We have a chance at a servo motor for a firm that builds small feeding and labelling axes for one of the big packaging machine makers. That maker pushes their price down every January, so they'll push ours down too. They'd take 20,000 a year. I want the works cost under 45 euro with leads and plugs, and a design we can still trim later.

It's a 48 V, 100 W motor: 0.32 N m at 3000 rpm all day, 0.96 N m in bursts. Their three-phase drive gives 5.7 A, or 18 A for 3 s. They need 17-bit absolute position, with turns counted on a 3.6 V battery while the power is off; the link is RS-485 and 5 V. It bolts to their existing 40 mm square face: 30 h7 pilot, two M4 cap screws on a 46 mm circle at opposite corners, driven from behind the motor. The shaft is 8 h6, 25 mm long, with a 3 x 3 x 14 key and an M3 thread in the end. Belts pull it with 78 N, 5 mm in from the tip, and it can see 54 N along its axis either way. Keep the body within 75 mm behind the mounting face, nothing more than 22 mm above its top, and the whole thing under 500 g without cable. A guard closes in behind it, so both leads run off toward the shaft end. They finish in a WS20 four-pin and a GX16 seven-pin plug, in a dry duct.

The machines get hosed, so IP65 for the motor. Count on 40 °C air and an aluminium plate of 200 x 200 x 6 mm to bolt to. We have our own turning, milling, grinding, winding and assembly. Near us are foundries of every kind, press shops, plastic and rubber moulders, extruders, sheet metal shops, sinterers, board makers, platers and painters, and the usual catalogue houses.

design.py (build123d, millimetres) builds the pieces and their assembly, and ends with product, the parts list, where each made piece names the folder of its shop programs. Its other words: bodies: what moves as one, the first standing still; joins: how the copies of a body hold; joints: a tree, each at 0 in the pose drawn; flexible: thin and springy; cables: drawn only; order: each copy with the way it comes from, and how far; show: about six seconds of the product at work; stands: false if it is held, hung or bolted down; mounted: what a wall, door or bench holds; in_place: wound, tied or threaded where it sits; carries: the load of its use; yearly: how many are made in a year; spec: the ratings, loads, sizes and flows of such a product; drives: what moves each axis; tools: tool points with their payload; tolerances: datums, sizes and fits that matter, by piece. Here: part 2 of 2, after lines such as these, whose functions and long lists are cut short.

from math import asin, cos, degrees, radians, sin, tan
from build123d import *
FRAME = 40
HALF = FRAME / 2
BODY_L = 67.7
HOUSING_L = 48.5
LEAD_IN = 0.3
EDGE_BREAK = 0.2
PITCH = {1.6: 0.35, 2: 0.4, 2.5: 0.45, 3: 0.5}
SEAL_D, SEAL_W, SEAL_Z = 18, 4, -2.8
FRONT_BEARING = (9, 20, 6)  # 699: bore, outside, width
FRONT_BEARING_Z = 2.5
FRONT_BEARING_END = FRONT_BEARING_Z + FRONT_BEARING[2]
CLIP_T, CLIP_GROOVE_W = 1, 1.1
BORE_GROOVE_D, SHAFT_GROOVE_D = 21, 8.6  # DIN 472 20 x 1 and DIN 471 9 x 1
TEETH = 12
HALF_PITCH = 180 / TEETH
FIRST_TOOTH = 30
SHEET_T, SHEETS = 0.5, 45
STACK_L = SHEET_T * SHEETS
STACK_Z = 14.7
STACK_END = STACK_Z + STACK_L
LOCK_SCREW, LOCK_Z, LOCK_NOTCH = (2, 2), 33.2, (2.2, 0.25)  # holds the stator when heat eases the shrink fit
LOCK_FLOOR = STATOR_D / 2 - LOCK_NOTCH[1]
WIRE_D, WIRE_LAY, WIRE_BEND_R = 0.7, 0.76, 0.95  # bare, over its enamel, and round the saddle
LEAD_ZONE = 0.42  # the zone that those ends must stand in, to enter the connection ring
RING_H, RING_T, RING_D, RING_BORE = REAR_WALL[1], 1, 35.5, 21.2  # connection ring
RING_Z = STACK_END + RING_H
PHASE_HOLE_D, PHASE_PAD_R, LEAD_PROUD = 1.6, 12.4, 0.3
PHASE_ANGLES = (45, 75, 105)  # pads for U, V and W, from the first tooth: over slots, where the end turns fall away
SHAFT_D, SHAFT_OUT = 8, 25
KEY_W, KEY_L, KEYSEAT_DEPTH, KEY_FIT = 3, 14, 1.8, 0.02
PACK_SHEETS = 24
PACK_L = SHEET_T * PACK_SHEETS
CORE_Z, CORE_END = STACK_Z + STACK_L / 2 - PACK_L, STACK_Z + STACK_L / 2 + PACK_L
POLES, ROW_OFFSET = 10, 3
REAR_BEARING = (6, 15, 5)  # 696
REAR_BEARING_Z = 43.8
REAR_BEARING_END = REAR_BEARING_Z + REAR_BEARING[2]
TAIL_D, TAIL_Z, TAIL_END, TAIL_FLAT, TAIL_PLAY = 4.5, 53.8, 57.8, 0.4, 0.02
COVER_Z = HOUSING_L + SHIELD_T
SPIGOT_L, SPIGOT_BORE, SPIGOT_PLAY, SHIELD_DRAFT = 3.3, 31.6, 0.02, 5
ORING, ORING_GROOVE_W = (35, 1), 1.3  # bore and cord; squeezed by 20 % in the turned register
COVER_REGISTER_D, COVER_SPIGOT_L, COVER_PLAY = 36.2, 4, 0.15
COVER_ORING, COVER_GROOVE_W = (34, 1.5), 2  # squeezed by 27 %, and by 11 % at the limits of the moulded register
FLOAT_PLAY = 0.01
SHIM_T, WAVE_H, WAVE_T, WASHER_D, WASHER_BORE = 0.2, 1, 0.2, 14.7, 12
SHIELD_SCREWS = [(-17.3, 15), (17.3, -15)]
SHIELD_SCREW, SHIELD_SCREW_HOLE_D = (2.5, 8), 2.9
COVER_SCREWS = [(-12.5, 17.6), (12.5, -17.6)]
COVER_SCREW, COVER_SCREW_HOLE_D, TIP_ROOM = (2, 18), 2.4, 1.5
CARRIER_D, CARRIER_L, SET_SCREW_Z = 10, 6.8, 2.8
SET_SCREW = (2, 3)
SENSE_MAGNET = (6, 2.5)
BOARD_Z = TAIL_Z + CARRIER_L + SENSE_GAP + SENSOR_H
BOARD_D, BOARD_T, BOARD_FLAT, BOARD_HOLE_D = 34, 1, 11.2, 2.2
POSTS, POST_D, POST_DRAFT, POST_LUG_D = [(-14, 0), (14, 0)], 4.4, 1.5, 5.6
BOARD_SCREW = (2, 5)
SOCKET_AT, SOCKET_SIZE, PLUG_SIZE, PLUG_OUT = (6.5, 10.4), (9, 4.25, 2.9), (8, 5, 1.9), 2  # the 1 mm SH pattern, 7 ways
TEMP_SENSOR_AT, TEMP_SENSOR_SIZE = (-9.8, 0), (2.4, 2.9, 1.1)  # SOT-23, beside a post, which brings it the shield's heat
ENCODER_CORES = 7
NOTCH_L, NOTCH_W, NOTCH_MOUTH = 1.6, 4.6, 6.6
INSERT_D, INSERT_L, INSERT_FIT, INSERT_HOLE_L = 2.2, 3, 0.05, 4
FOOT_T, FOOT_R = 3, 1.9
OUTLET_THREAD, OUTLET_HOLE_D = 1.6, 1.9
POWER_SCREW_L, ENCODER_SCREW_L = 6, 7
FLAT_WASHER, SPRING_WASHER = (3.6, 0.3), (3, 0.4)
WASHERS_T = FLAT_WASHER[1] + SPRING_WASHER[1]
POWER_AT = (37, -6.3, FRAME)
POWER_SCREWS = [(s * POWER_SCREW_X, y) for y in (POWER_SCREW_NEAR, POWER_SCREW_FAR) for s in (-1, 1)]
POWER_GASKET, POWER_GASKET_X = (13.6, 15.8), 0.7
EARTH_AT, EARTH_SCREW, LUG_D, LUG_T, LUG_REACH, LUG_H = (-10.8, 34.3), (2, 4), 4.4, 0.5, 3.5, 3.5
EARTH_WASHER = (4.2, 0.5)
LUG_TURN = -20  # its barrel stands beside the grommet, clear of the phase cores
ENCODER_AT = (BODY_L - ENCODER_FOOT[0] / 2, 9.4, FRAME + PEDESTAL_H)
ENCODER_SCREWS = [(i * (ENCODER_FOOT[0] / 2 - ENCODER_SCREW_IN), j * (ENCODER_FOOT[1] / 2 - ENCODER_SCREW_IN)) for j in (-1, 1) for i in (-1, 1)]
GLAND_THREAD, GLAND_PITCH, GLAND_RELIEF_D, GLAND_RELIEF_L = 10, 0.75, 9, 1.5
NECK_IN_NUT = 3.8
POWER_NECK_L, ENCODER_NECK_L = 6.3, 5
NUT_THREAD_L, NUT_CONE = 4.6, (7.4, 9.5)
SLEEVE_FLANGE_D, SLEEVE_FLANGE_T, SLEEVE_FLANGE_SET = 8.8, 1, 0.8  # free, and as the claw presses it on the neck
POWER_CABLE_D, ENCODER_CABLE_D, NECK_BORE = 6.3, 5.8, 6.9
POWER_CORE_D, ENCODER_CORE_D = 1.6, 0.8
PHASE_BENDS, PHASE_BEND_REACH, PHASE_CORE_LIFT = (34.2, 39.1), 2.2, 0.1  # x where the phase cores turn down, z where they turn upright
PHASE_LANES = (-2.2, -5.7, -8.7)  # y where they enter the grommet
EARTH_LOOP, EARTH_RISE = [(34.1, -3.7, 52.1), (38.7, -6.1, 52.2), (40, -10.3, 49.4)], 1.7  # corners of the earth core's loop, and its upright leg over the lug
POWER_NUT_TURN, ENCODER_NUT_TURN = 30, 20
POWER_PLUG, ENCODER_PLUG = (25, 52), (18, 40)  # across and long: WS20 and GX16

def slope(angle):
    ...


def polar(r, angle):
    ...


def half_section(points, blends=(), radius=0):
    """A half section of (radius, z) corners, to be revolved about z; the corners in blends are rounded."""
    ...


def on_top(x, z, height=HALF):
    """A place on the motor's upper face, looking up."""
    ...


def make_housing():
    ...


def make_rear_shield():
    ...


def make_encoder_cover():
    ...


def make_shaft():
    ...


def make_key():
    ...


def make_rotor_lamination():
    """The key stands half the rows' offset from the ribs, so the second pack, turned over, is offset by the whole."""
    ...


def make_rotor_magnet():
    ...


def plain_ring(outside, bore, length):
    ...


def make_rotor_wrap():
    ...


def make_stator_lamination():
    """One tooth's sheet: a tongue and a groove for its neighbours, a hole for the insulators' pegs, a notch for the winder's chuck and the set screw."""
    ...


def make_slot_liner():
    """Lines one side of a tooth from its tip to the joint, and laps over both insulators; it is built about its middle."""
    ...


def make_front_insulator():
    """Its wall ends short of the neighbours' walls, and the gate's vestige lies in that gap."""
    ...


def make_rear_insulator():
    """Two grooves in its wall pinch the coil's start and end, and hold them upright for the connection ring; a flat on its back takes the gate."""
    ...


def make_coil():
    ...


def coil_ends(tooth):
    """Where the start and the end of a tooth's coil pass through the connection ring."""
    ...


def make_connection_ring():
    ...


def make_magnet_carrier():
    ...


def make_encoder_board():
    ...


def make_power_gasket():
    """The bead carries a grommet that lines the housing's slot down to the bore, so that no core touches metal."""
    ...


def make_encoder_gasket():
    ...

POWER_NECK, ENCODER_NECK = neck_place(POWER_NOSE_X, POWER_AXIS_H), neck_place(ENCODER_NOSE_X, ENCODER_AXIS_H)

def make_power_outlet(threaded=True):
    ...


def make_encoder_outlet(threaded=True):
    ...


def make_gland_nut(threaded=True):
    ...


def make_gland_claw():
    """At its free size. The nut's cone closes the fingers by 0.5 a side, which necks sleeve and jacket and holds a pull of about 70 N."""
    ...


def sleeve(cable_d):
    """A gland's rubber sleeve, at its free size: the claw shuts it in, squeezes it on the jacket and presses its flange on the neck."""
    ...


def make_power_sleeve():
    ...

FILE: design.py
def make_encoder_sleeve():
    return sleeve(ENCODER_CABLE_D)


# Bought parts


def inner_ring(bore, outside, width):
    with BuildPart() as ring:
        add(plain_ring(bore + 0.32 * (outside - bore), bore, width))
        with Locations((0, 0, width / 2)):
            Torus((outside + bore) / 4, (outside - bore) / 8 + FLOAT_PLAY, mode=Mode.SUBTRACT)
    return ring.part


def outer_ring(bore, outside, width):
    """The outer ring with its balls and its two shields, which lie back from the faces."""
    r, lip, land = outside / 2, (bore + 0.34 * (outside - bore)) / 2, (bore + 0.75 * (outside - bore)) / 2
    with BuildPart() as ring:
        revolve(half_section([(lip, EDGE_BREAK), (land, EDGE_BREAK), (land, 0), (r - LEAD_IN, 0), (r, LEAD_IN), (r, width - LEAD_IN), (r - LEAD_IN, width),
                              (land, width), (land, width - EDGE_BREAK), (lip, width - EDGE_BREAK)]), Axis.Z)
        with Locations((0, 0, width / 2)):
            Torus((outside + bore) / 4, (outside - bore) / 8)
    return ring.part


def circlip(outside, bore, lug_r, lug_d, gap):
    with BuildPart() as clip:
        with BuildSketch():
            Circle(outside / 2)
            Circle(bore / 2, mode=Mode.SUBTRACT)
            Rectangle(outside, gap, align=(Align.MIN, Align.CENTER), mode=Mode.SUBTRACT)
            with Locations(*[polar(lug_r, way * degrees(asin((gap + lug_d) / 2 / lug_r) - 0.01)) for way in (-1, 1)]):
                Circle(lug_d / 2)
                Circle(lug_d / 4, mode=Mode.SUBTRACT)
        extrude(amount=CLIP_T)
    return clip.part


def make_bore_circlip():
    return circlip(BORE_GROOVE_D, 17.4, 8.3, 3.2, 3.6)


def make_shaft_circlip():
    return circlip(11.6, SHAFT_GROOVE_D, 6.1, 2.5, 0.8)


def make_oil_seal():
    r, lip = SEAL_D / 2, SHAFT_D / 2 + FLOAT_PLAY
    blends = [(r, 0), (7.3, 0), (6.3, 0)]
    with BuildPart() as seal:
        revolve(half_section([(lip, 0.5), (5, 0.5), (5.3, 0), (6.3, 0), (6.3, 2.6), (7.3, 2.6), (7.3, 0), (r, 0), (r, SEAL_W - LEAD_IN), (r - LEAD_IN, SEAL_W),
                              (5.2, SEAL_W), (5.2, 2.6), (lip, 1.2)], blends, LEAD_IN), Axis.Z)
    return seal.part


def make_shim():
    return plain_ring(WASHER_D, WASHER_BORE, SHIM_T)


def make_wave_washer():
    """Three waves, at the fitted height; free, it stands 1.4 high. The shim is picked so that it presses with about 14 N."""
    def wave(d):
        return Edge.make_spline([Vector(*polar(d / 2, a), (WAVE_H - WAVE_T) * (1 + cos(radians(3 * a))) / 2) for a in range(0, 360, 15)], periodic=True)

    with BuildPart() as washer:
        add(Solid.extrude(Face.make_surface_from_curves(wave(WASHER_D), wave(WASHER_BORE)), (0, 0, WAVE_T)))
    return washer.part


def o_ring(bore, cord):
    with BuildPart() as ring:
        Torus((bore + cord) / 2, cord / 2)
    return ring.part


def make_insert():
    with BuildPart() as insert:
        r, bore = INSERT_D / 2, OUTLET_THREAD / 2
        revolve(half_section([(bore, 0), (bore, -INSERT_L), (r - INSERT_FIT, -INSERT_L), (r, LEAD_IN - INSERT_L), (r, 0)]), Axis.Z)
    return insert.part


def make_encoder_magnet():
    with BuildPart() as magnet:
        Cylinder(SENSE_MAGNET[0] / 2, SENSE_MAGNET[1], align=(Align.CENTER, Align.CENTER, Align.MIN))
        chamfer(magnet.edges().filter_by(GeomType.CIRCLE), EDGE_BREAK)
    return magnet.part


def shank(d, length):
    return [(0, -length), (0.38 * d, -length), (d / 2, 0.12 * d - length), (d / 2, 0)]


def cap_screw(d, length):
    head, key = {2: (3.8, 1.5), 2.5: (4.5, 2)}[d]
    with BuildPart() as screw:
        revolve(half_section([*shank(d, length), (head / 2, 0), (head / 2, 0.9 * d), (head / 2 - 0.08 * d, d), (0, d)]), Axis.Z)
        with BuildSketch(Plane.XY.offset(d)):
            RegularPolygon(key / 2, 6, major_radius=False)
        extrude(amount=-0.55 * d, mode=Mode.SUBTRACT)
    return screw.part


def pan_screw(d, length, washers=()):
    """A cross-recessed pan head screw; captive washers (diameter, thickness) lie under the head."""
    outline, z = shank(d, length - sum(t for _, t in washers)), 0
    for size, t in washers:
        outline += [(size / 2, z), (size / 2, z + t)]
        z += t
    top = z + 0.8 * d
    with BuildPart() as screw:
        revolve(half_section([*outline, (d, z), (d, top), (0, top)], [(d, top)], 0.45 * d), Axis.Z)
        for turn in (0, 90):
            with BuildSketch(Location((0, 0, top), (90, turn, 0))):
                Polygon((-0.2 * d, -0.55 * d), (0.2 * d, -0.55 * d), (0.5 * d, 0), (-0.5 * d, 0), align=None)
            extrude(amount=0.13 * d, both=True, mode=Mode.SUBTRACT)
    return screw.part


def set_screw(d, length):
    with BuildPart() as screw:
        revolve(half_section([*shank(d, length), (0, 0)]), Axis.Z)
        with BuildSketch():
            RegularPolygon(0.45, 6, major_radius=False)
        extrude(amount=-1.2, mode=Mode.SUBTRACT)
    return screw.part


def make_earth_lug():
    with BuildPart() as lug:
        with BuildSketch():
            Circle(LUG_D / 2)
            Rectangle(LUG_REACH, 2.4, align=(Align.MIN, Align.CENTER))
            Circle(BOARD_HOLE_D / 2, mode=Mode.SUBTRACT)
        extrude(amount=LUG_T)
        with BuildSketch():
            with Locations((LUG_REACH, 0)):
                Circle(1.3)
                Circle(0.85, mode=Mode.SUBTRACT)
        extrude(amount=LUG_H)
    return lug.part


def make_temperature_sensor():
    with BuildPart() as sensor:
        Box(*TEMP_SENSOR_SIZE, align=(Align.CENTER, Align.CENTER, Align.MIN))
    return sensor.part


def make_board_socket():
    with BuildPart() as socket:
        Box(*SOCKET_SIZE, align=(Align.CENTER, Align.MAX, Align.MIN))
        with Locations((0, PLUG_OUT, SOCKET_SIZE[2] / 2)):
            Box(*PLUG_SIZE, align=(Align.CENTER, Align.MAX, Align.CENTER), mode=Mode.SUBTRACT)
    return socket.part


def make_board_plug():
    with BuildPart() as plug:
        with Locations((0, PLUG_OUT, SOCKET_SIZE[2] / 2)):
            Box(*PLUG_SIZE, align=(Align.CENTER, Align.MAX, Align.CENTER))
            Box(SOCKET_SIZE[0], PLUG_OUT / 2, SOCKET_SIZE[2] - 0.1, align=(Align.CENTER, Align.MAX, Align.CENTER))
    return plug.part


def aviation_plug(d, length, ring_pins, centre_pin, pin_d):
    """A round in-line plug: cable clamp at z = 0, shell, and a keyed mouth with its pins; its outline is in shares of radius and length."""
    r, mouth, floor = d / 2, 0.72, 0.8
    outline = [(0, 0), (0.6, 0), (0.6, 0.18), (0.53, 0.18), (0.53, 0.22), (0.83, 0.35), (0.83, 0.55), (1, 0.58), (1, 0.82), (0.89, 0.82), (0.89, 1), (mouth, 1), (mouth, floor), (0, floor)]
    with BuildPart() as plug:
        revolve(half_section([(r * x, length * z) for x, z in outline]), Axis.Z)
        with BuildSketch(Plane.XY.offset(floor * length)):
            with PolarLocations(0.42 * r, ring_pins, 180 / ring_pins):
                Circle(pin_d / 2)
            if centre_pin:
                Circle(pin_d / 2)
            with Locations((mouth * r, 0)):
                Circle(1)
        extrude(amount=0.16 * length)
    return plug.part


# Places in the product: the axis runs along x, the mounting face is x = 0

MOTOR = Location(Plane((0, 0, HALF), x_dir=(0, 1, 0), z_dir=(1, 0, 0)))
POWER, ENCODER = Location(POWER_AT), Location(ENCODER_AT)
POWER_NUT = POWER * POWER_NECK * Pos(0, 0, POWER_NECK_L - NECK_IN_NUT)
ENCODER_NUT = ENCODER * ENCODER_NECK * Pos(0, 0, ENCODER_NECK_L - NECK_IN_NUT)
EARTH = Location((EARTH_AT[1], EARTH_AT[0], FRAME), (0, 0, LUG_TURN))
BOARD = MOTOR * Location((0, 0, BOARD_Z + BOARD_T), (0, 180, 0))  # its parts face the magnet
SOCKET = BOARD * Pos(*SOCKET_AT, BOARD_T)
POWER_PLUG_AT, ENCODER_PLUG_AT = (83, 62, POWER_PLUG[0] / 2), (107, 66, ENCODER_PLUG[0] / 2)


def on_axis(z, turn=0, at=(0, 0)):
    return MOTOR * Location((*at, z), (0, 0, turn))


def on_tooth(k, z):
    return on_axis(z, FIRST_TOOTH + 2 * HALF_PITCH * k)


def in_pack(row, k):
    """The rear pack lies turned over."""
    return on_axis(CORE_Z + row * (PACK_L + SHEET_T) + k * SHEET_T) * Rot(0, 180 * row, 0)


if __name__ == "__main__":
    stator_lamination, rotor_lamination, rotor_magnet = make_stator_lamination(), make_rotor_lamination(), make_rotor_magnet()
    slot_liner, front_insulator, rear_insulator, coil = make_slot_liner(), make_front_insulator(), make_rear_insulator(), make_coil()
    gland_nut, gland_claw, insert = make_gland_nut(), make_gland_claw(), make_insert()
    shield_screw, cover_screw, board_screw = cap_screw(*SHIELD_SCREW), cap_screw(*COVER_SCREW), pan_screw(*BOARD_SCREW)
    power_screw = pan_screw(OUTLET_THREAD, POWER_SCREW_L, (FLAT_WASHER, SPRING_WASHER))
    encoder_screw = pan_screw(OUTLET_THREAD, ENCODER_SCREW_L, (FLAT_WASHER, SPRING_WASHER))
    assembly = Compound(children=[
        on_axis(0) * make_housing(),  # Housing-1
        on_axis(SEAL_Z) * make_oil_seal(),  # Oil seal-1
        on_axis(FRONT_BEARING_Z) * outer_ring(*FRONT_BEARING),  # Front bearing outer ring-1
        on_axis(FRONT_BEARING_Z) * inner_ring(*FRONT_BEARING),  # Front bearing inner ring-1
        on_axis(FRONT_BEARING_END) * make_bore_circlip(),  # Bore circlip-1
        on_axis(FRONT_BEARING_Z - CLIP_T) * make_shaft_circlip(),  # Shaft circlip-1
        *[on_tooth(k, STACK_Z + n * SHEET_T) * stator_lamination for k in range(TEETH) for n in range(SHEETS)],  # Stator lamination
        *[on_tooth(k, STACK_Z + STACK_L / 2) * Rot(turn, 0, 0) * slot_liner for k in range(TEETH) for turn in (0, 180)],  # Slot liner
        *[on_tooth(k, STACK_Z) * Rot(180, 0, 0) * front_insulator for k in range(TEETH)],  # Front insulator
        *[on_tooth(k, STACK_END) * rear_insulator for k in range(TEETH)],  # Rear insulator
        *[on_tooth(k, STACK_Z) * coil for k in range(TEETH)],  # Coil
        on_axis(RING_Z, FIRST_TOOTH) * make_connection_ring(),  # Connection ring-1
        MOTOR * on_top(0, LOCK_Z, LOCK_FLOOR + LOCK_SCREW[1]) * set_screw(*LOCK_SCREW),  # Stator set screw-1
        on_axis(0) * make_shaft(),  # Shaft-1
        on_axis(0) * make_key(),  # Key-1
        *[in_pack(row, k) * rotor_lamination for row in (0, 1) for k in range(PACK_SHEETS)],  # Rotor lamination
        *[on_axis(CORE_Z + (row + 0.5) * PACK_L, ROW_OFFSET * (0.5 - row) + k * 360 / POLES) * rotor_magnet for row in (0, 1) for k in range(POLES)],  # Rotor magnet
        on_axis(CORE_Z) * make_rotor_wrap(),  # Rotor wrap-1
        on_axis(REAR_BEARING_Z) * outer_ring(*REAR_BEARING),  # Rear bearing outer ring-1
        on_axis(REAR_BEARING_Z) * inner_ring(*REAR_BEARING),  # Rear bearing inner ring-1
        on_axis(REAR_BEARING_END) * make_shim(),  # Shim-1
        on_axis(REAR_BEARING_END + SHIM_T) * make_wave_washer(),  # Wave washer-1
        on_axis(HOUSING_L) * make_rear_shield(),  # Rear shield-1
        on_axis(HOUSING_L - SPIGOT_L / 2) * o_ring(*ORING),  # O-ring-1
        on_axis(COVER_Z + COVER_SPIGOT_L / 2) * o_ring(*COVER_ORING),  # Cover O-ring-1
        *[on_axis(COVER_Z, at=at) * shield_screw for at in SHIELD_SCREWS],  # Shield screw
        on_axis(TAIL_Z) * make_magnet_carrier(),  # Magnet carrier-1
        MOTOR * on_top(0, TAIL_Z + SET_SCREW_Z, TAIL_D / 2 - TAIL_FLAT + SET_SCREW[1]) * set_screw(*SET_SCREW),  # Set screw-1
        on_axis(TAIL_Z + CARRIER_L - SENSE_MAGNET[1]) * make_encoder_magnet(),  # Encoder magnet-1
        BOARD * make_encoder_board(),  # Encoder board-1
        SOCKET * make_board_socket(),  # Board socket-1
        SOCKET * make_board_plug(),  # Board plug-1
        BOARD * Pos(*TEMP_SENSOR_AT, BOARD_T) * make_temperature_sensor(),  # Temperature sensor-1
        *[on_axis(BOARD_Z + BOARD_T, at=at) * board_screw for at in POSTS],  # Board screw
        on_axis(COVER_Z) * make_encoder_cover(),  # Encoder cover-1
        *[ENCODER * Pos(x, y) * insert for x, y in ENCODER_SCREWS],  # Pedestal insert
        *[on_axis(BODY_L - NOTCH_L, at=at) * cover_screw for at in COVER_SCREWS],  # Cover screw
        EARTH * make_earth_lug(),  # Earth lug-1
        EARTH * Pos(0, 0, LUG_T) * pan_screw(*EARTH_SCREW, [EARTH_WASHER]),  # Earth screw-1
        POWER * Pos(POWER_GASKET_X, 0, 0) * make_power_gasket(),  # Power gasket-1
        POWER * make_power_outlet(),  # Power outlet-1
        *[POWER * Pos(x, y, FOOT_T) * power_screw for x, y in POWER_SCREWS],  # Power outlet screw
        POWER_NUT * Pos(0, 0, NECK_IN_NUT) * make_power_sleeve(),  # Power sleeve-1
        POWER_NUT * Pos(0, 0, NECK_IN_NUT + SLEEVE_FLANGE_SET) * gland_claw,  # Gland claw-1
        POWER_NUT * Rot(0, 0, POWER_NUT_TURN) * gland_nut,  # Gland nut-1
        ENCODER * make_encoder_gasket(),  # Encoder gasket-1
        ENCODER * make_encoder_outlet(),  # Encoder outlet-1
        *[ENCODER * Pos(x, y, FOOT_T) * encoder_screw for x, y in ENCODER_SCREWS],  # Encoder outlet screw
        ENCODER_NUT * Pos(0, 0, NECK_IN_NUT) * make_encoder_sleeve(),  # Encoder sleeve-1
        ENCODER_NUT * Pos(0, 0, NECK_IN_NUT + SLEEVE_FLANGE_SET) * gland_claw,  # Gland claw-2
        ENCODER_NUT * Rot(0, 0, ENCODER_NUT_TURN) * gland_nut,  # Gland nut-2
        Location(POWER_PLUG_AT, (90, 0, 0)) * aviation_plug(*POWER_PLUG, 4, False, 2.5),  # Power plug-1
        Location(ENCODER_PLUG_AT, (90, 0, 0)) * aviation_plug(*ENCODER_PLUG, 6, True, 1.2),  # Encoder plug-1
    ])


def copies(name, count):
    return [f"{name}-{k + 1}" for k in range(count)]


def in_lots(names, size):
    return [names[k : k + size] for k in range(0, len(names), size)]


def put(names, way, travel):
    return {"put": [names] if isinstance(names, str) else names, "from": way, "travel": travel}


def pack(name, sheets):
    """The stamping die itself stacks, counts and bonds these sheets; the pack leaves it as one part."""
    return {"group": name, "steps": [{"put": sheets[:1]}, *[put(sheet, REAR, 2) for sheet in sheets[1:]]]}


def wound_tooth(k):
    """Each tooth is insulated and wound by itself, on a spindle and open on all sides; the winder strips both ends and presses them into their grooves."""
    return {"group": f"tooth {k + 1}", "steps": [
        {"put": [f"@tooth pack {k + 1}"]},
        put(FRONT_CAPS[k], FRONT, 6),
        put(REAR_CAPS[k], REAR, 6),
        put(LINERS[k], FRONT, 30),
        {"put": [COILS[k]], "in_place": "wound"},
    ]}


def cable(d, colour, corners, widest=FRAME):
    """A cable along straight legs; each corner is rounded over as much of its legs as they allow, up to widest."""
    spots = [Vector(p) for p in corners]
    legs = [b - a for a, b in zip(spots, spots[1:])]
    ways = [leg.normalized() for leg in legs]
    shares = [min(widest, leg.length * (0.9 if k in (0, len(legs) - 1) else 0.48)) for k, leg in enumerate(legs)]
    through = [(spots[0], ways[0])]
    for corner, before, after, reach in zip(spots[1:], ways, ways[1:], map(min, shares, shares[1:])):
        crown = corner + (after - before).normalized() * reach * slope(before.get_angle(after) / 4)
        through += [(corner - before * reach, before), (crown, (before + after).normalized()), (corner + after * reach, after)]
    return {"d": d, "finish": colour, "through": [["stator", list(p), list(way)] for p, way in [*through, (spots[-1], ways[-1])]]}


def thread(male, d, pitch, start, end):
    return {"male": male, "d": d, "pitch": pitch, "from": list(start), "to": list(end)}


def neck_thread(place, length):
    return [thread(True, GLAND_THREAD, GLAND_PITCH, (place * Pos(0, 0, length)).position, (place * Pos(0, 0, GLAND_RELIEF_L)).position)]


def washered_screw(d, length, washers="spring and flat washers", washers_t=WASHERS_T):
    return {"bought": f"pan head screw M{d}x{length} with captive {washers}", "material": "stainless steel 304", "finish": "stainless steel",
            "threads": [thread(True, d, PITCH[d], (0, 0, 0), (0, 0, washers_t - length))]}


FRONT, REAR, UP, DOWN = [-1, 0, 0], [1, 0, 0], [0, 0, 1], [0, 0, -1]
STATOR_SHEETS, ROTOR_SHEETS = copies("Stator lamination", TEETH * SHEETS), copies("Rotor lamination", 2 * PACK_SHEETS)
TOOTH_PACKS, ROTOR_PACKS = in_lots(STATOR_SHEETS, SHEETS), in_lots(ROTOR_SHEETS, PACK_SHEETS)
COILS, LINERS, MAGNETS = copies("Coil", TEETH), in_lots(copies("Slot liner", 2 * TEETH), 2), copies("Rotor magnet", 2 * POLES)
FRONT_CAPS, REAR_CAPS, INSERTS = copies("Front insulator", TEETH), copies("Rear insulator", TEETH), copies("Pedestal insert", len(ENCODER_SCREWS))
BLACK_PAINT, BLACK_PLASTIC = "#38393b paint", "#333538 plastic"

POWER_JACKET_END = (POWER * POWER_NECK * Pos(0, 0, -2)).position
ENCODER_JACKET_END = (ENCODER * ENCODER_NECK * Pos(0, 0, -2)).position
POWER_LEAD = [POWER_JACKET_END, POWER_JACKET_END - Vector(21.5, 0, 0), (-5.5, 5.5, 59), (-7.5, 24, 59), (10.5, 47.5, 47), (29.5, 63.5, 41.5), (54, 86.5, 23), Vector(0, 17, 0) + POWER_PLUG_AT, POWER_PLUG_AT]
ENCODER_LEAD = [ENCODER_JACKET_END, ENCODER_JACKET_END - Vector(24, 0, 0), (24, 37.5, 62.5), (65, 74, 35), (95, 89, 26), Vector(0, 12.5, 0) + ENCODER_PLUG_AT, ENCODER_PLUG_AT]


def phase_core(k, colour):
    """From the jacket's end, down through the grommet and between two coil ends, to its pad on the connection ring."""
    pad = on_axis(RING_Z + RING_T + PHASE_CORE_LIFT + POWER_CORE_D / 2, at=polar(PHASE_PAD_R, FIRST_TOOTH + PHASE_ANGLES[k])).position
    start = POWER_JACKET_END + Vector(0, *[(1.4, 0), (0, -1.2), (-1.4, 0)][k])
    return cable(POWER_CORE_D, colour, [start, (PHASE_BENDS[0], (start.Y + PHASE_LANES[k]) / 2, start.Z), (pad.X, PHASE_LANES[k], PHASE_BENDS[1]), pad], PHASE_BEND_REACH)


def earth_core():
    """A loop over the phase cores: it reaches the lug while the outlet is held aside, and comes taut last if the cable slips."""
    start, barrel = POWER_JACKET_END + Vector(0, 0, 1.2), (EARTH * Pos(LUG_REACH, 0, LUG_H)).position
    return cable(POWER_CORE_D, "#9cc428 plastic", [start, *EARTH_LOOP, barrel + Vector(0, 0, EARTH_RISE), barrel])


def encoder_core(k, colour):
    """Down through the pedestal and across to the board's plug; the run across lets the cover come off far enough to unplug it."""
    way = k - ENCODER_CORES // 2
    pin = (SOCKET * Pos(-way, PLUG_OUT, SOCKET_SIZE[2] / 2)).position
    start = ENCODER_JACKET_END + Vector(0, 0.6 * way, 0.4 * (-1) ** k)
    x, z = ENCODER_AT[0] + 0.2 + 0.6 * way, pin.Z + 3 + 0.3 * (-1) ** k
    return cable(ENCODER_CORE_D, colour, [start, (x, start.Y, start.Z), (x, start.Y, z), (pin.X, pin.Y, z), pin])


product = {
    "name": "Servo motor, 40 mm frame, 48 V 100 W",
    "yearly": 20000,
    "pieces": {
        "Housing": {"folder": "housing", "material": "aluminium A380", "finish": BLACK_PAINT},  # mounting face, pilot rim, bores and the earth lug's seat stay bare
        "Rear shield": {"folder": "rear_shield", "material": "aluminium A380", "finish": BLACK_PAINT},
        "Encoder cover": {"folder": "encoder_cover", "material": "PA6-GF30", "finish": BLACK_PLASTIC},
        "Shaft": {"folder": "shaft", "material": "alloy steel 42CrMo4", "finish": "steel"},
        # the strip of both cores comes with an insulating bonding varnish
        "Stator lamination": {"folder": "stator_lamination", "material": "electrical steel M400-50A", "finish": "steel"},
        "Rotor lamination": {"folder": "rotor_lamination", "material": "electrical steel M400-50A", "finish": "steel"},
        "Slot liner": {"folder": "slot_liner", "material": "PET", "finish": "white plastic"},  # a class F aramid and polyester laminate
        "Front insulator": {"folder": "front_insulator", "material": "PPS-GF40", "finish": "#d9cfb4 plastic"},
        "Rear insulator": {"folder": "rear_insulator", "material": "PPS-GF40", "finish": "#d9cfb4 plastic"},
        "Coil": {"folder": "coil", "material": "copper", "finish": "copper"},  # class H wire with self-bonding enamel, which insulates its turns
        "Connection ring": {"folder": "connection_ring", "material": "FR4", "finish": "green plastic"},
        "Magnet carrier": {"folder": "magnet_carrier", "material": "brass C360", "finish": "brass"},
        "Encoder board": {"folder": "encoder_board", "material": "FR4", "finish": "green plastic"},
        "Power outlet": {"folder": "power_outlet", "material": "PA6-GF30", "finish": BLACK_PLASTIC, "threads": neck_thread(POWER_NECK, POWER_NECK_L)},
        "Encoder outlet": {"folder": "encoder_outlet", "material": "PA6-GF30", "finish": BLACK_PLASTIC, "threads": neck_thread(ENCODER_NECK, ENCODER_NECK_L)},
        "Gland nut": {"folder": "gland_nut", "material": "PA6", "finish": BLACK_PLASTIC, "threads": [thread(False, GLAND_THREAD, GLAND_PITCH, (0, 0, 0), (0, 0, NUT_THREAD_L))]},
        "Gland claw": {"folder": "gland_claw", "material": "PA6", "finish": BLACK_PLASTIC, "flexible": True},
        "Power sleeve": {"folder": "power_sleeve", "material": "rubber NBR", "finish": "#1f6f5a rubber"},
        "Encoder sleeve": {"folder": "encoder_sleeve", "material": "rubber NBR", "finish": "#1f6f5a rubber"},
        "Power gasket": {"folder": "power_gasket", "material": "rubber NBR", "finish": "black rubber"},
        "Encoder gasket": {"folder": "encoder_gasket", "material": "rubber NBR", "finish": "black rubber"},
        "Key": {"bought": "parallel key DIN 6885 AB 3x3x14", "material": "steel C45", "finish": "steel"},
        "Oil seal": {"bought": "radial shaft seal 8x18x4 NBR", "material": "rubber NBR", "finish": "black rubber", "grams": 1.9},  # on a steel case
        "Front bearing outer ring": {"bought": "ball bearing 699-2Z 9x20x6", "material": "bearing steel 100Cr6", "finish": "steel", "grams": 5.5},
        "Front bearing inner ring": {"bought": "ball bearing 699-2Z 9x20x6", "material": "bearing steel 100Cr6", "finish": "steel", "grams": 2.5},
        "Rear bearing outer ring": {"bought": "BEARING 696"},
        "Rear bearing inner ring": {"bought": "BEARING 696"},
        "Bore circlip": {"bought": "circlip DIN 472 20x1", "material": "spring steel", "finish": "blackened steel", "flexible": True},
        "Shaft circlip": {"bought": "circlip DIN 471 9x1", "material": "spring steel", "finish": "blackened steel", "flexible": True},
        "Shim": {"bought": "shim washer 12x14.7x0.2", "material": "spring steel", "finish": "steel"},
        "Wave washer": {"bought": "wave washer 12x14.7x0.2, free height 1.4", "material": "spring steel", "finish": "blackened steel", "flexible": True},
        "Rotor magnet": {"bought": "NdFeB N48SH crowned arc magnet 5.4x2.3x11.8", "material": "NdFeB", "finish": "nickel", "grams": 0.96},
        "Rotor wrap": {"bought": "aramid banding tape 0.1, epoxy impregnated", "material": "fabric", "finish": "#c9a23a plastic", "grams": 0.2},
        "Encoder magnet": {"bought": "MAGNET 6x2.5"},  # N35SH, good to 150 degrees C, poled across its diameter
        "O-ring": {"bought": "ORING 35x1"},
        "Cover O-ring": {"bought": "ORING 34x1.5"},
        # drawn at the root of its knurl, which melts into the pedestal
        "Pedestal insert": {"bought": "knurled heat-set insert M1.6x3 for a 2.15 hole", "material": "brass C360", "finish": "brass",
                            "threads": [thread(False, OUTLET_THREAD, PITCH[OUTLET_THREAD], (0, 0, 0), (0, 0, -INSERT_L))]},
        # the screws without a spring washer go in with threadlocker, which is not among the joins
        "Shield screw": {"bought": "ISO4762 M2.5x8", "finish": "blackened steel"},
        "Cover screw": {"bought": "ISO4762 M2x18", "finish": "blackened steel"},
        "Board screw": {"bought": "ISO7045 M2x5"},
        "Set screw": {"bought": "ISO4026 M2x3"},
        "Stator set screw": {"bought": "ISO4026 M2x2"},
        "Earth screw": washered_screw(*EARTH_SCREW, "spring washer", EARTH_WASHER[1]),
        "Power outlet screw": washered_screw(OUTLET_THREAD, POWER_SCREW_L),
        "Encoder outlet screw": washered_screw(OUTLET_THREAD, ENCODER_SCREW_L),
        "Earth lug": {"bought": "ring terminal M2, upright barrel, 0.75 mm2", "material": "copper", "finish": "tin"},
        "Board socket": {"bought": "socket of the 1 mm SH pattern, side entry, 7 ways, 1 A, rated to 105 C", "material": "PA6", "finish": "white plastic", "grams": 0.2},
        "Board plug": {"bought": "plug of the 1 mm SH pattern, 7 ways, 1 A, rated to 105 C", "material": "PA6", "finish": "white plastic", "grams": 0.1},
        # above its trip point the encoder reports a fault, which stops the drive
        "Temperature sensor": {"bought": "temperature sensor, SOT-23, rated to 125 C", "material": "FR4", "finish": BLACK_PLASTIC, "grams": 0.01},
        "Power plug": {"bought": "aviation plug WS20, 4 pins, 25 A", "material": "zinc", "finish": "nickel", "grams": 45},
        "Encoder plug": {"bought": "aviation plug GX16, 7 pins, 4 A", "material": "zinc", "finish": "nickel", "grams": 20},
    },
    "bodies": {
        "stator": ["Housing-1"],
        "rotor": ["Shaft-1", "Key-1", *ROTOR_SHEETS, *MAGNETS, "Rotor wrap-1", "Front bearing inner ring-1", "Rear bearing inner ring-1", "Shaft circlip-1",
                  "Magnet carrier-1", "Set screw-1", "Encoder magnet-1"],
    },
    "joins": [
        *[[a, b, "glue"] for sheets in TOOTH_PACKS + ROTOR_PACKS for a, b in zip(sheets, sheets[1:])],  # by the strip's bonding varnish
        # the ring of teeth is shrunk into the housing with retaining compound; the middle sheet of each is named for it
        *[[sheets[SHEETS // 2], "Housing-1", "glue"] for sheets in TOOTH_PACKS],
        # the varnish dip bonds liners, insulators and coils to the whole tooth; one sheet is named for it
        *[[liner, sheets[SHEETS // 2], "glue"] for pair, sheets in zip(LINERS, TOOTH_PACKS) for liner in pair],
        *[[cap, sheets[0], "glue"] for cap, sheets in zip(FRONT_CAPS, TOOTH_PACKS)],
        *[[cap, sheets[-1], "glue"] for cap, sheets in zip(REAR_CAPS, TOOTH_PACKS)],
        *[[coil, cap, "linked"] for coil, cap in zip(COILS, FRONT_CAPS)],  # wound round the tooth and both insulators
        *[[coil, "Connection ring-1", "solder"] for coil in COILS],
        *[[sheet, "Shaft-1", "press"] for sheet in ROTOR_SHEETS],  # as two keyed packs, on a straight knurl
        # each magnet is bonded to all the sheets under it; the middle one is named
        *[[magnet, ROTOR_PACKS[k // POLES][PACK_SHEETS // 2], "glue"] for k, magnet in enumerate(MAGNETS)],
        *[["Rotor wrap-1", magnet, "glue"] for magnet in MAGNETS],
        ["Key-1", "Shaft-1", "press"],  # tight between the seat's two flanks only
        ["Front bearing inner ring-1", "Shaft-1", "press"],
        ["Rear bearing inner ring-1", "Shaft-1", "press"],
        ["Oil seal-1", "Housing-1", "press"],  # drawn with its lip just clear of the shaft; as sold, rim and lip are both tight
        ["Encoder magnet-1", "Magnet carrier-1", "glue"],
        *[[insert, "Encoder cover-1", "press"] for insert in INSERTS],
        ["Board socket-1", "Encoder board-1", "solder"],
        ["Temperature sensor-1", "Encoder board-1", "solder"],
        ["Board plug-1", "Board socket-1", "press"],  # a friction lock that a hand undoes
    ],
    "joints": [{"name": "shaft", "type": "hinge", "on": "stator", "moves": "rotor", "at": [FRONT_BEARING_Z + FRONT_BEARING[2] / 2, 0, HALF], "axis": FRONT}],
    "drives": [{"joint": "shaft", "by": [STATOR_SHEETS[SHEETS // 4], "Rotor magnet-1"], "rated": 0.32, "peak": 0.96, "speed": 18000, "brake": False}],
    "tools": [{"on": "Shaft-1", "at": [KEY_L / 2 - SHAFT_OUT, 0, HALF], "payload_kg": 8}],  # the permitted radial load of 78 N

    # Rails, both from the separate drive, which also holds the stop circuit:
    #   48 V three-phase PWM, 5.7 A rated, 18 A peak for 3 s (the drive's I2t limit): 25 A power plug 1 U red, 2 V blue, 3 W black, 18 AWG, to the connection ring; 4 earth to the lug on the housing
    #   5 V, 60 mA: encoder plug 1 shield, 2 5 V, 3 0 V, 4 and 5 RS-485, 6 and 7 the 3.6 V battery (15 uA), 28 AWG, to the encoder board's socket
    "cables": [
        cable(POWER_CABLE_D, "black rubber", POWER_LEAD),
        cable(ENCODER_CABLE_D, "black rubber", ENCODER_LEAD),
        *[phase_core(k, f"{colour} plastic") for k, colour in enumerate(("red", "blue", "black"))],
        earth_core(),
        *[encoder_core(k, f"{colour} plastic") for k, colour in enumerate(("grey", "red", "black", "blue", "yellow", "orange", "brown"))],
    ],
    "order": [
        *[pack(f"tooth pack {k + 1}", sheets) for k, sheets in enumerate(TOOTH_PACKS)],
        *[wound_tooth(k) for k in range(TEETH)],
        # the teeth are set round a mandrel, tongue in groove; they are all alike, so the ring goes on at any tooth; then the stator is varnished
        {"group": "stator", "steps": [{"put": ["@tooth 1"]}, *[put(f"@tooth {k + 1}", REAR, 35) for k in range(1, TEETH)], put("Connection ring-1", REAR, 8)]},
        *[pack(f"rotor pack {k + 1}", sheets) for k, sheets in enumerate(ROTOR_PACKS)],
        {"group": "rotor", "steps": [
            {"put": ["Shaft-1"]},
            put("@rotor pack 1", REAR, 46),
            put("@rotor pack 2", REAR, 35),
            put(MAGNETS[:POLES], FRONT, 52),
            put(MAGNETS[POLES:], REAR, 35),
            {"put": ["Rotor wrap-1"], "in_place": "wound"},
            put(["Rear bearing inner ring-1", "Rear bearing outer ring-1"], REAR, 18),
        ]},
        {"group": "shield", "steps": [{"put": ["Rear shield-1"]}, put("O-ring-1", FRONT, 8), put("Cover O-ring-1", REAR, 14), put("Wave washer-1", FRONT, 10), put("Shim-1", FRONT, 10)]},
        {"group": "carrier", "steps": [{"put": ["Magnet carrier-1"]}, put("Encoder magnet-1", REAR, 6)]},
        {"group": "board", "steps": [{"put": ["Encoder board-1"]}, put("Board socket-1", FRONT, 6), put("Temperature sensor-1", FRONT, 6)]},
        # the encoder lead is threaded through gland, outlet and cover; its contacts then go into the board's plug
        {"group": "cover", "steps": [
            {"put": ["Encoder cover-1"]},
            put(INSERTS, UP, 6),
            put("Encoder gasket-1", UP, 8),
            put("Encoder outlet-1", UP, 8),
            put(copies("Encoder outlet screw", 4), UP, 20),
            put("Encoder sleeve-1", FRONT, 10),
            put("Gland claw-2", FRONT, 10),
            put("Gland nut-2", FRONT, 14),
        ]},
        {"put": ["Housing-1"]},
        put(["Front bearing outer ring-1", "Front bearing inner ring-1"], REAR, 50),
        put("Bore circlip-1", REAR, 45),
        put("@stator", REAR, 42),  # into the housing at 120 degrees C, turned by the notch in its ring
        put("Stator set screw-1", UP, 8),
        put("Power gasket-1", UP, 12),
        # gland and outlet are on the cable; with the outlet on its side the lug is screwed down, then the phase cores go through the grommet and are soldered from the rear
        put("Earth lug-1", UP, 8),
        put("Earth screw-1", UP, 10),
        put("Power outlet-1", UP, 12),
        put(copies("Power outlet screw", 4), UP, 20),
        put("Power sleeve-1", FRONT, 10),
        put("Gland claw-1", FRONT, 10),
        put("Gland nut-1", FRONT, 14),
        put("@rotor", REAR, 78),  # a tube through the seal's bore backs the front bearing's inner ring
        put("Shaft circlip-1", FRONT, 30),
        put("Oil seal-1", FRONT, 30),  # over a thin sleeve, which keeps its lip off the keyseat's edges
        put("@shield", REAR, 20),
        put(copies("Shield screw", 2), REAR, 22),
        put("@carrier", REAR, 12),
        put("Set screw-1", UP, 22),
        put("@board", REAR, 10),
        put(copies("Board screw", 2), REAR, 10),
        put("Board plug-1", UP, 14),
        put("@cover", REAR, 32),
        put(copies("Cover screw", 2), REAR, 24),
        put(["Power plug-1", "Encoder plug-1"], UP, 20),  # soldered and clamped to their leads
        put("Key-1", UP, 8),
    ],
    "show": [
        {"move": {"shaft": 90}, "seconds": 0.8},
        {"move": {"shaft": -90}, "seconds": 1},
        {"move": {"shaft": 0}, "seconds": 0.7},
        {"move": {"shaft": 1440}, "seconds": 3.5, "steady": True},
    ],
    # a coil's ends are gauged on the wound tooth, seated in their grooves
    "tolerances": {"Coil": {"features": [{"at": [*end, STACK_L + RING_H + RING_T / 2], "d": WIRE_D, "position": LEAD_ZONE} for end in coil_ends(0)]}},
    "stands": False,
    "mounted": ["Housing-1"],
    "carries": [{"on": ["Shaft-1"], "newtons": 78}, {"on": ["Shaft-1"], "newtons": 54, "way": REAR}],
    "spec": {
        "grams": 410,
        "volts": 48, "watts": 100, "ip": 65,  # the motor with its glands; the two plugs are not sealed
        "mates": [["Housing-1", "PCD 46"], ["Shaft-1", "M3"]],
        "loads": [{"joint": "shaft", "newton_metres": 0.96}, {"on": "Shaft-1", "newtons": 78, "way": DOWN, "at": [5 - SHAFT_OUT, 0, HALF]}],
    },
}
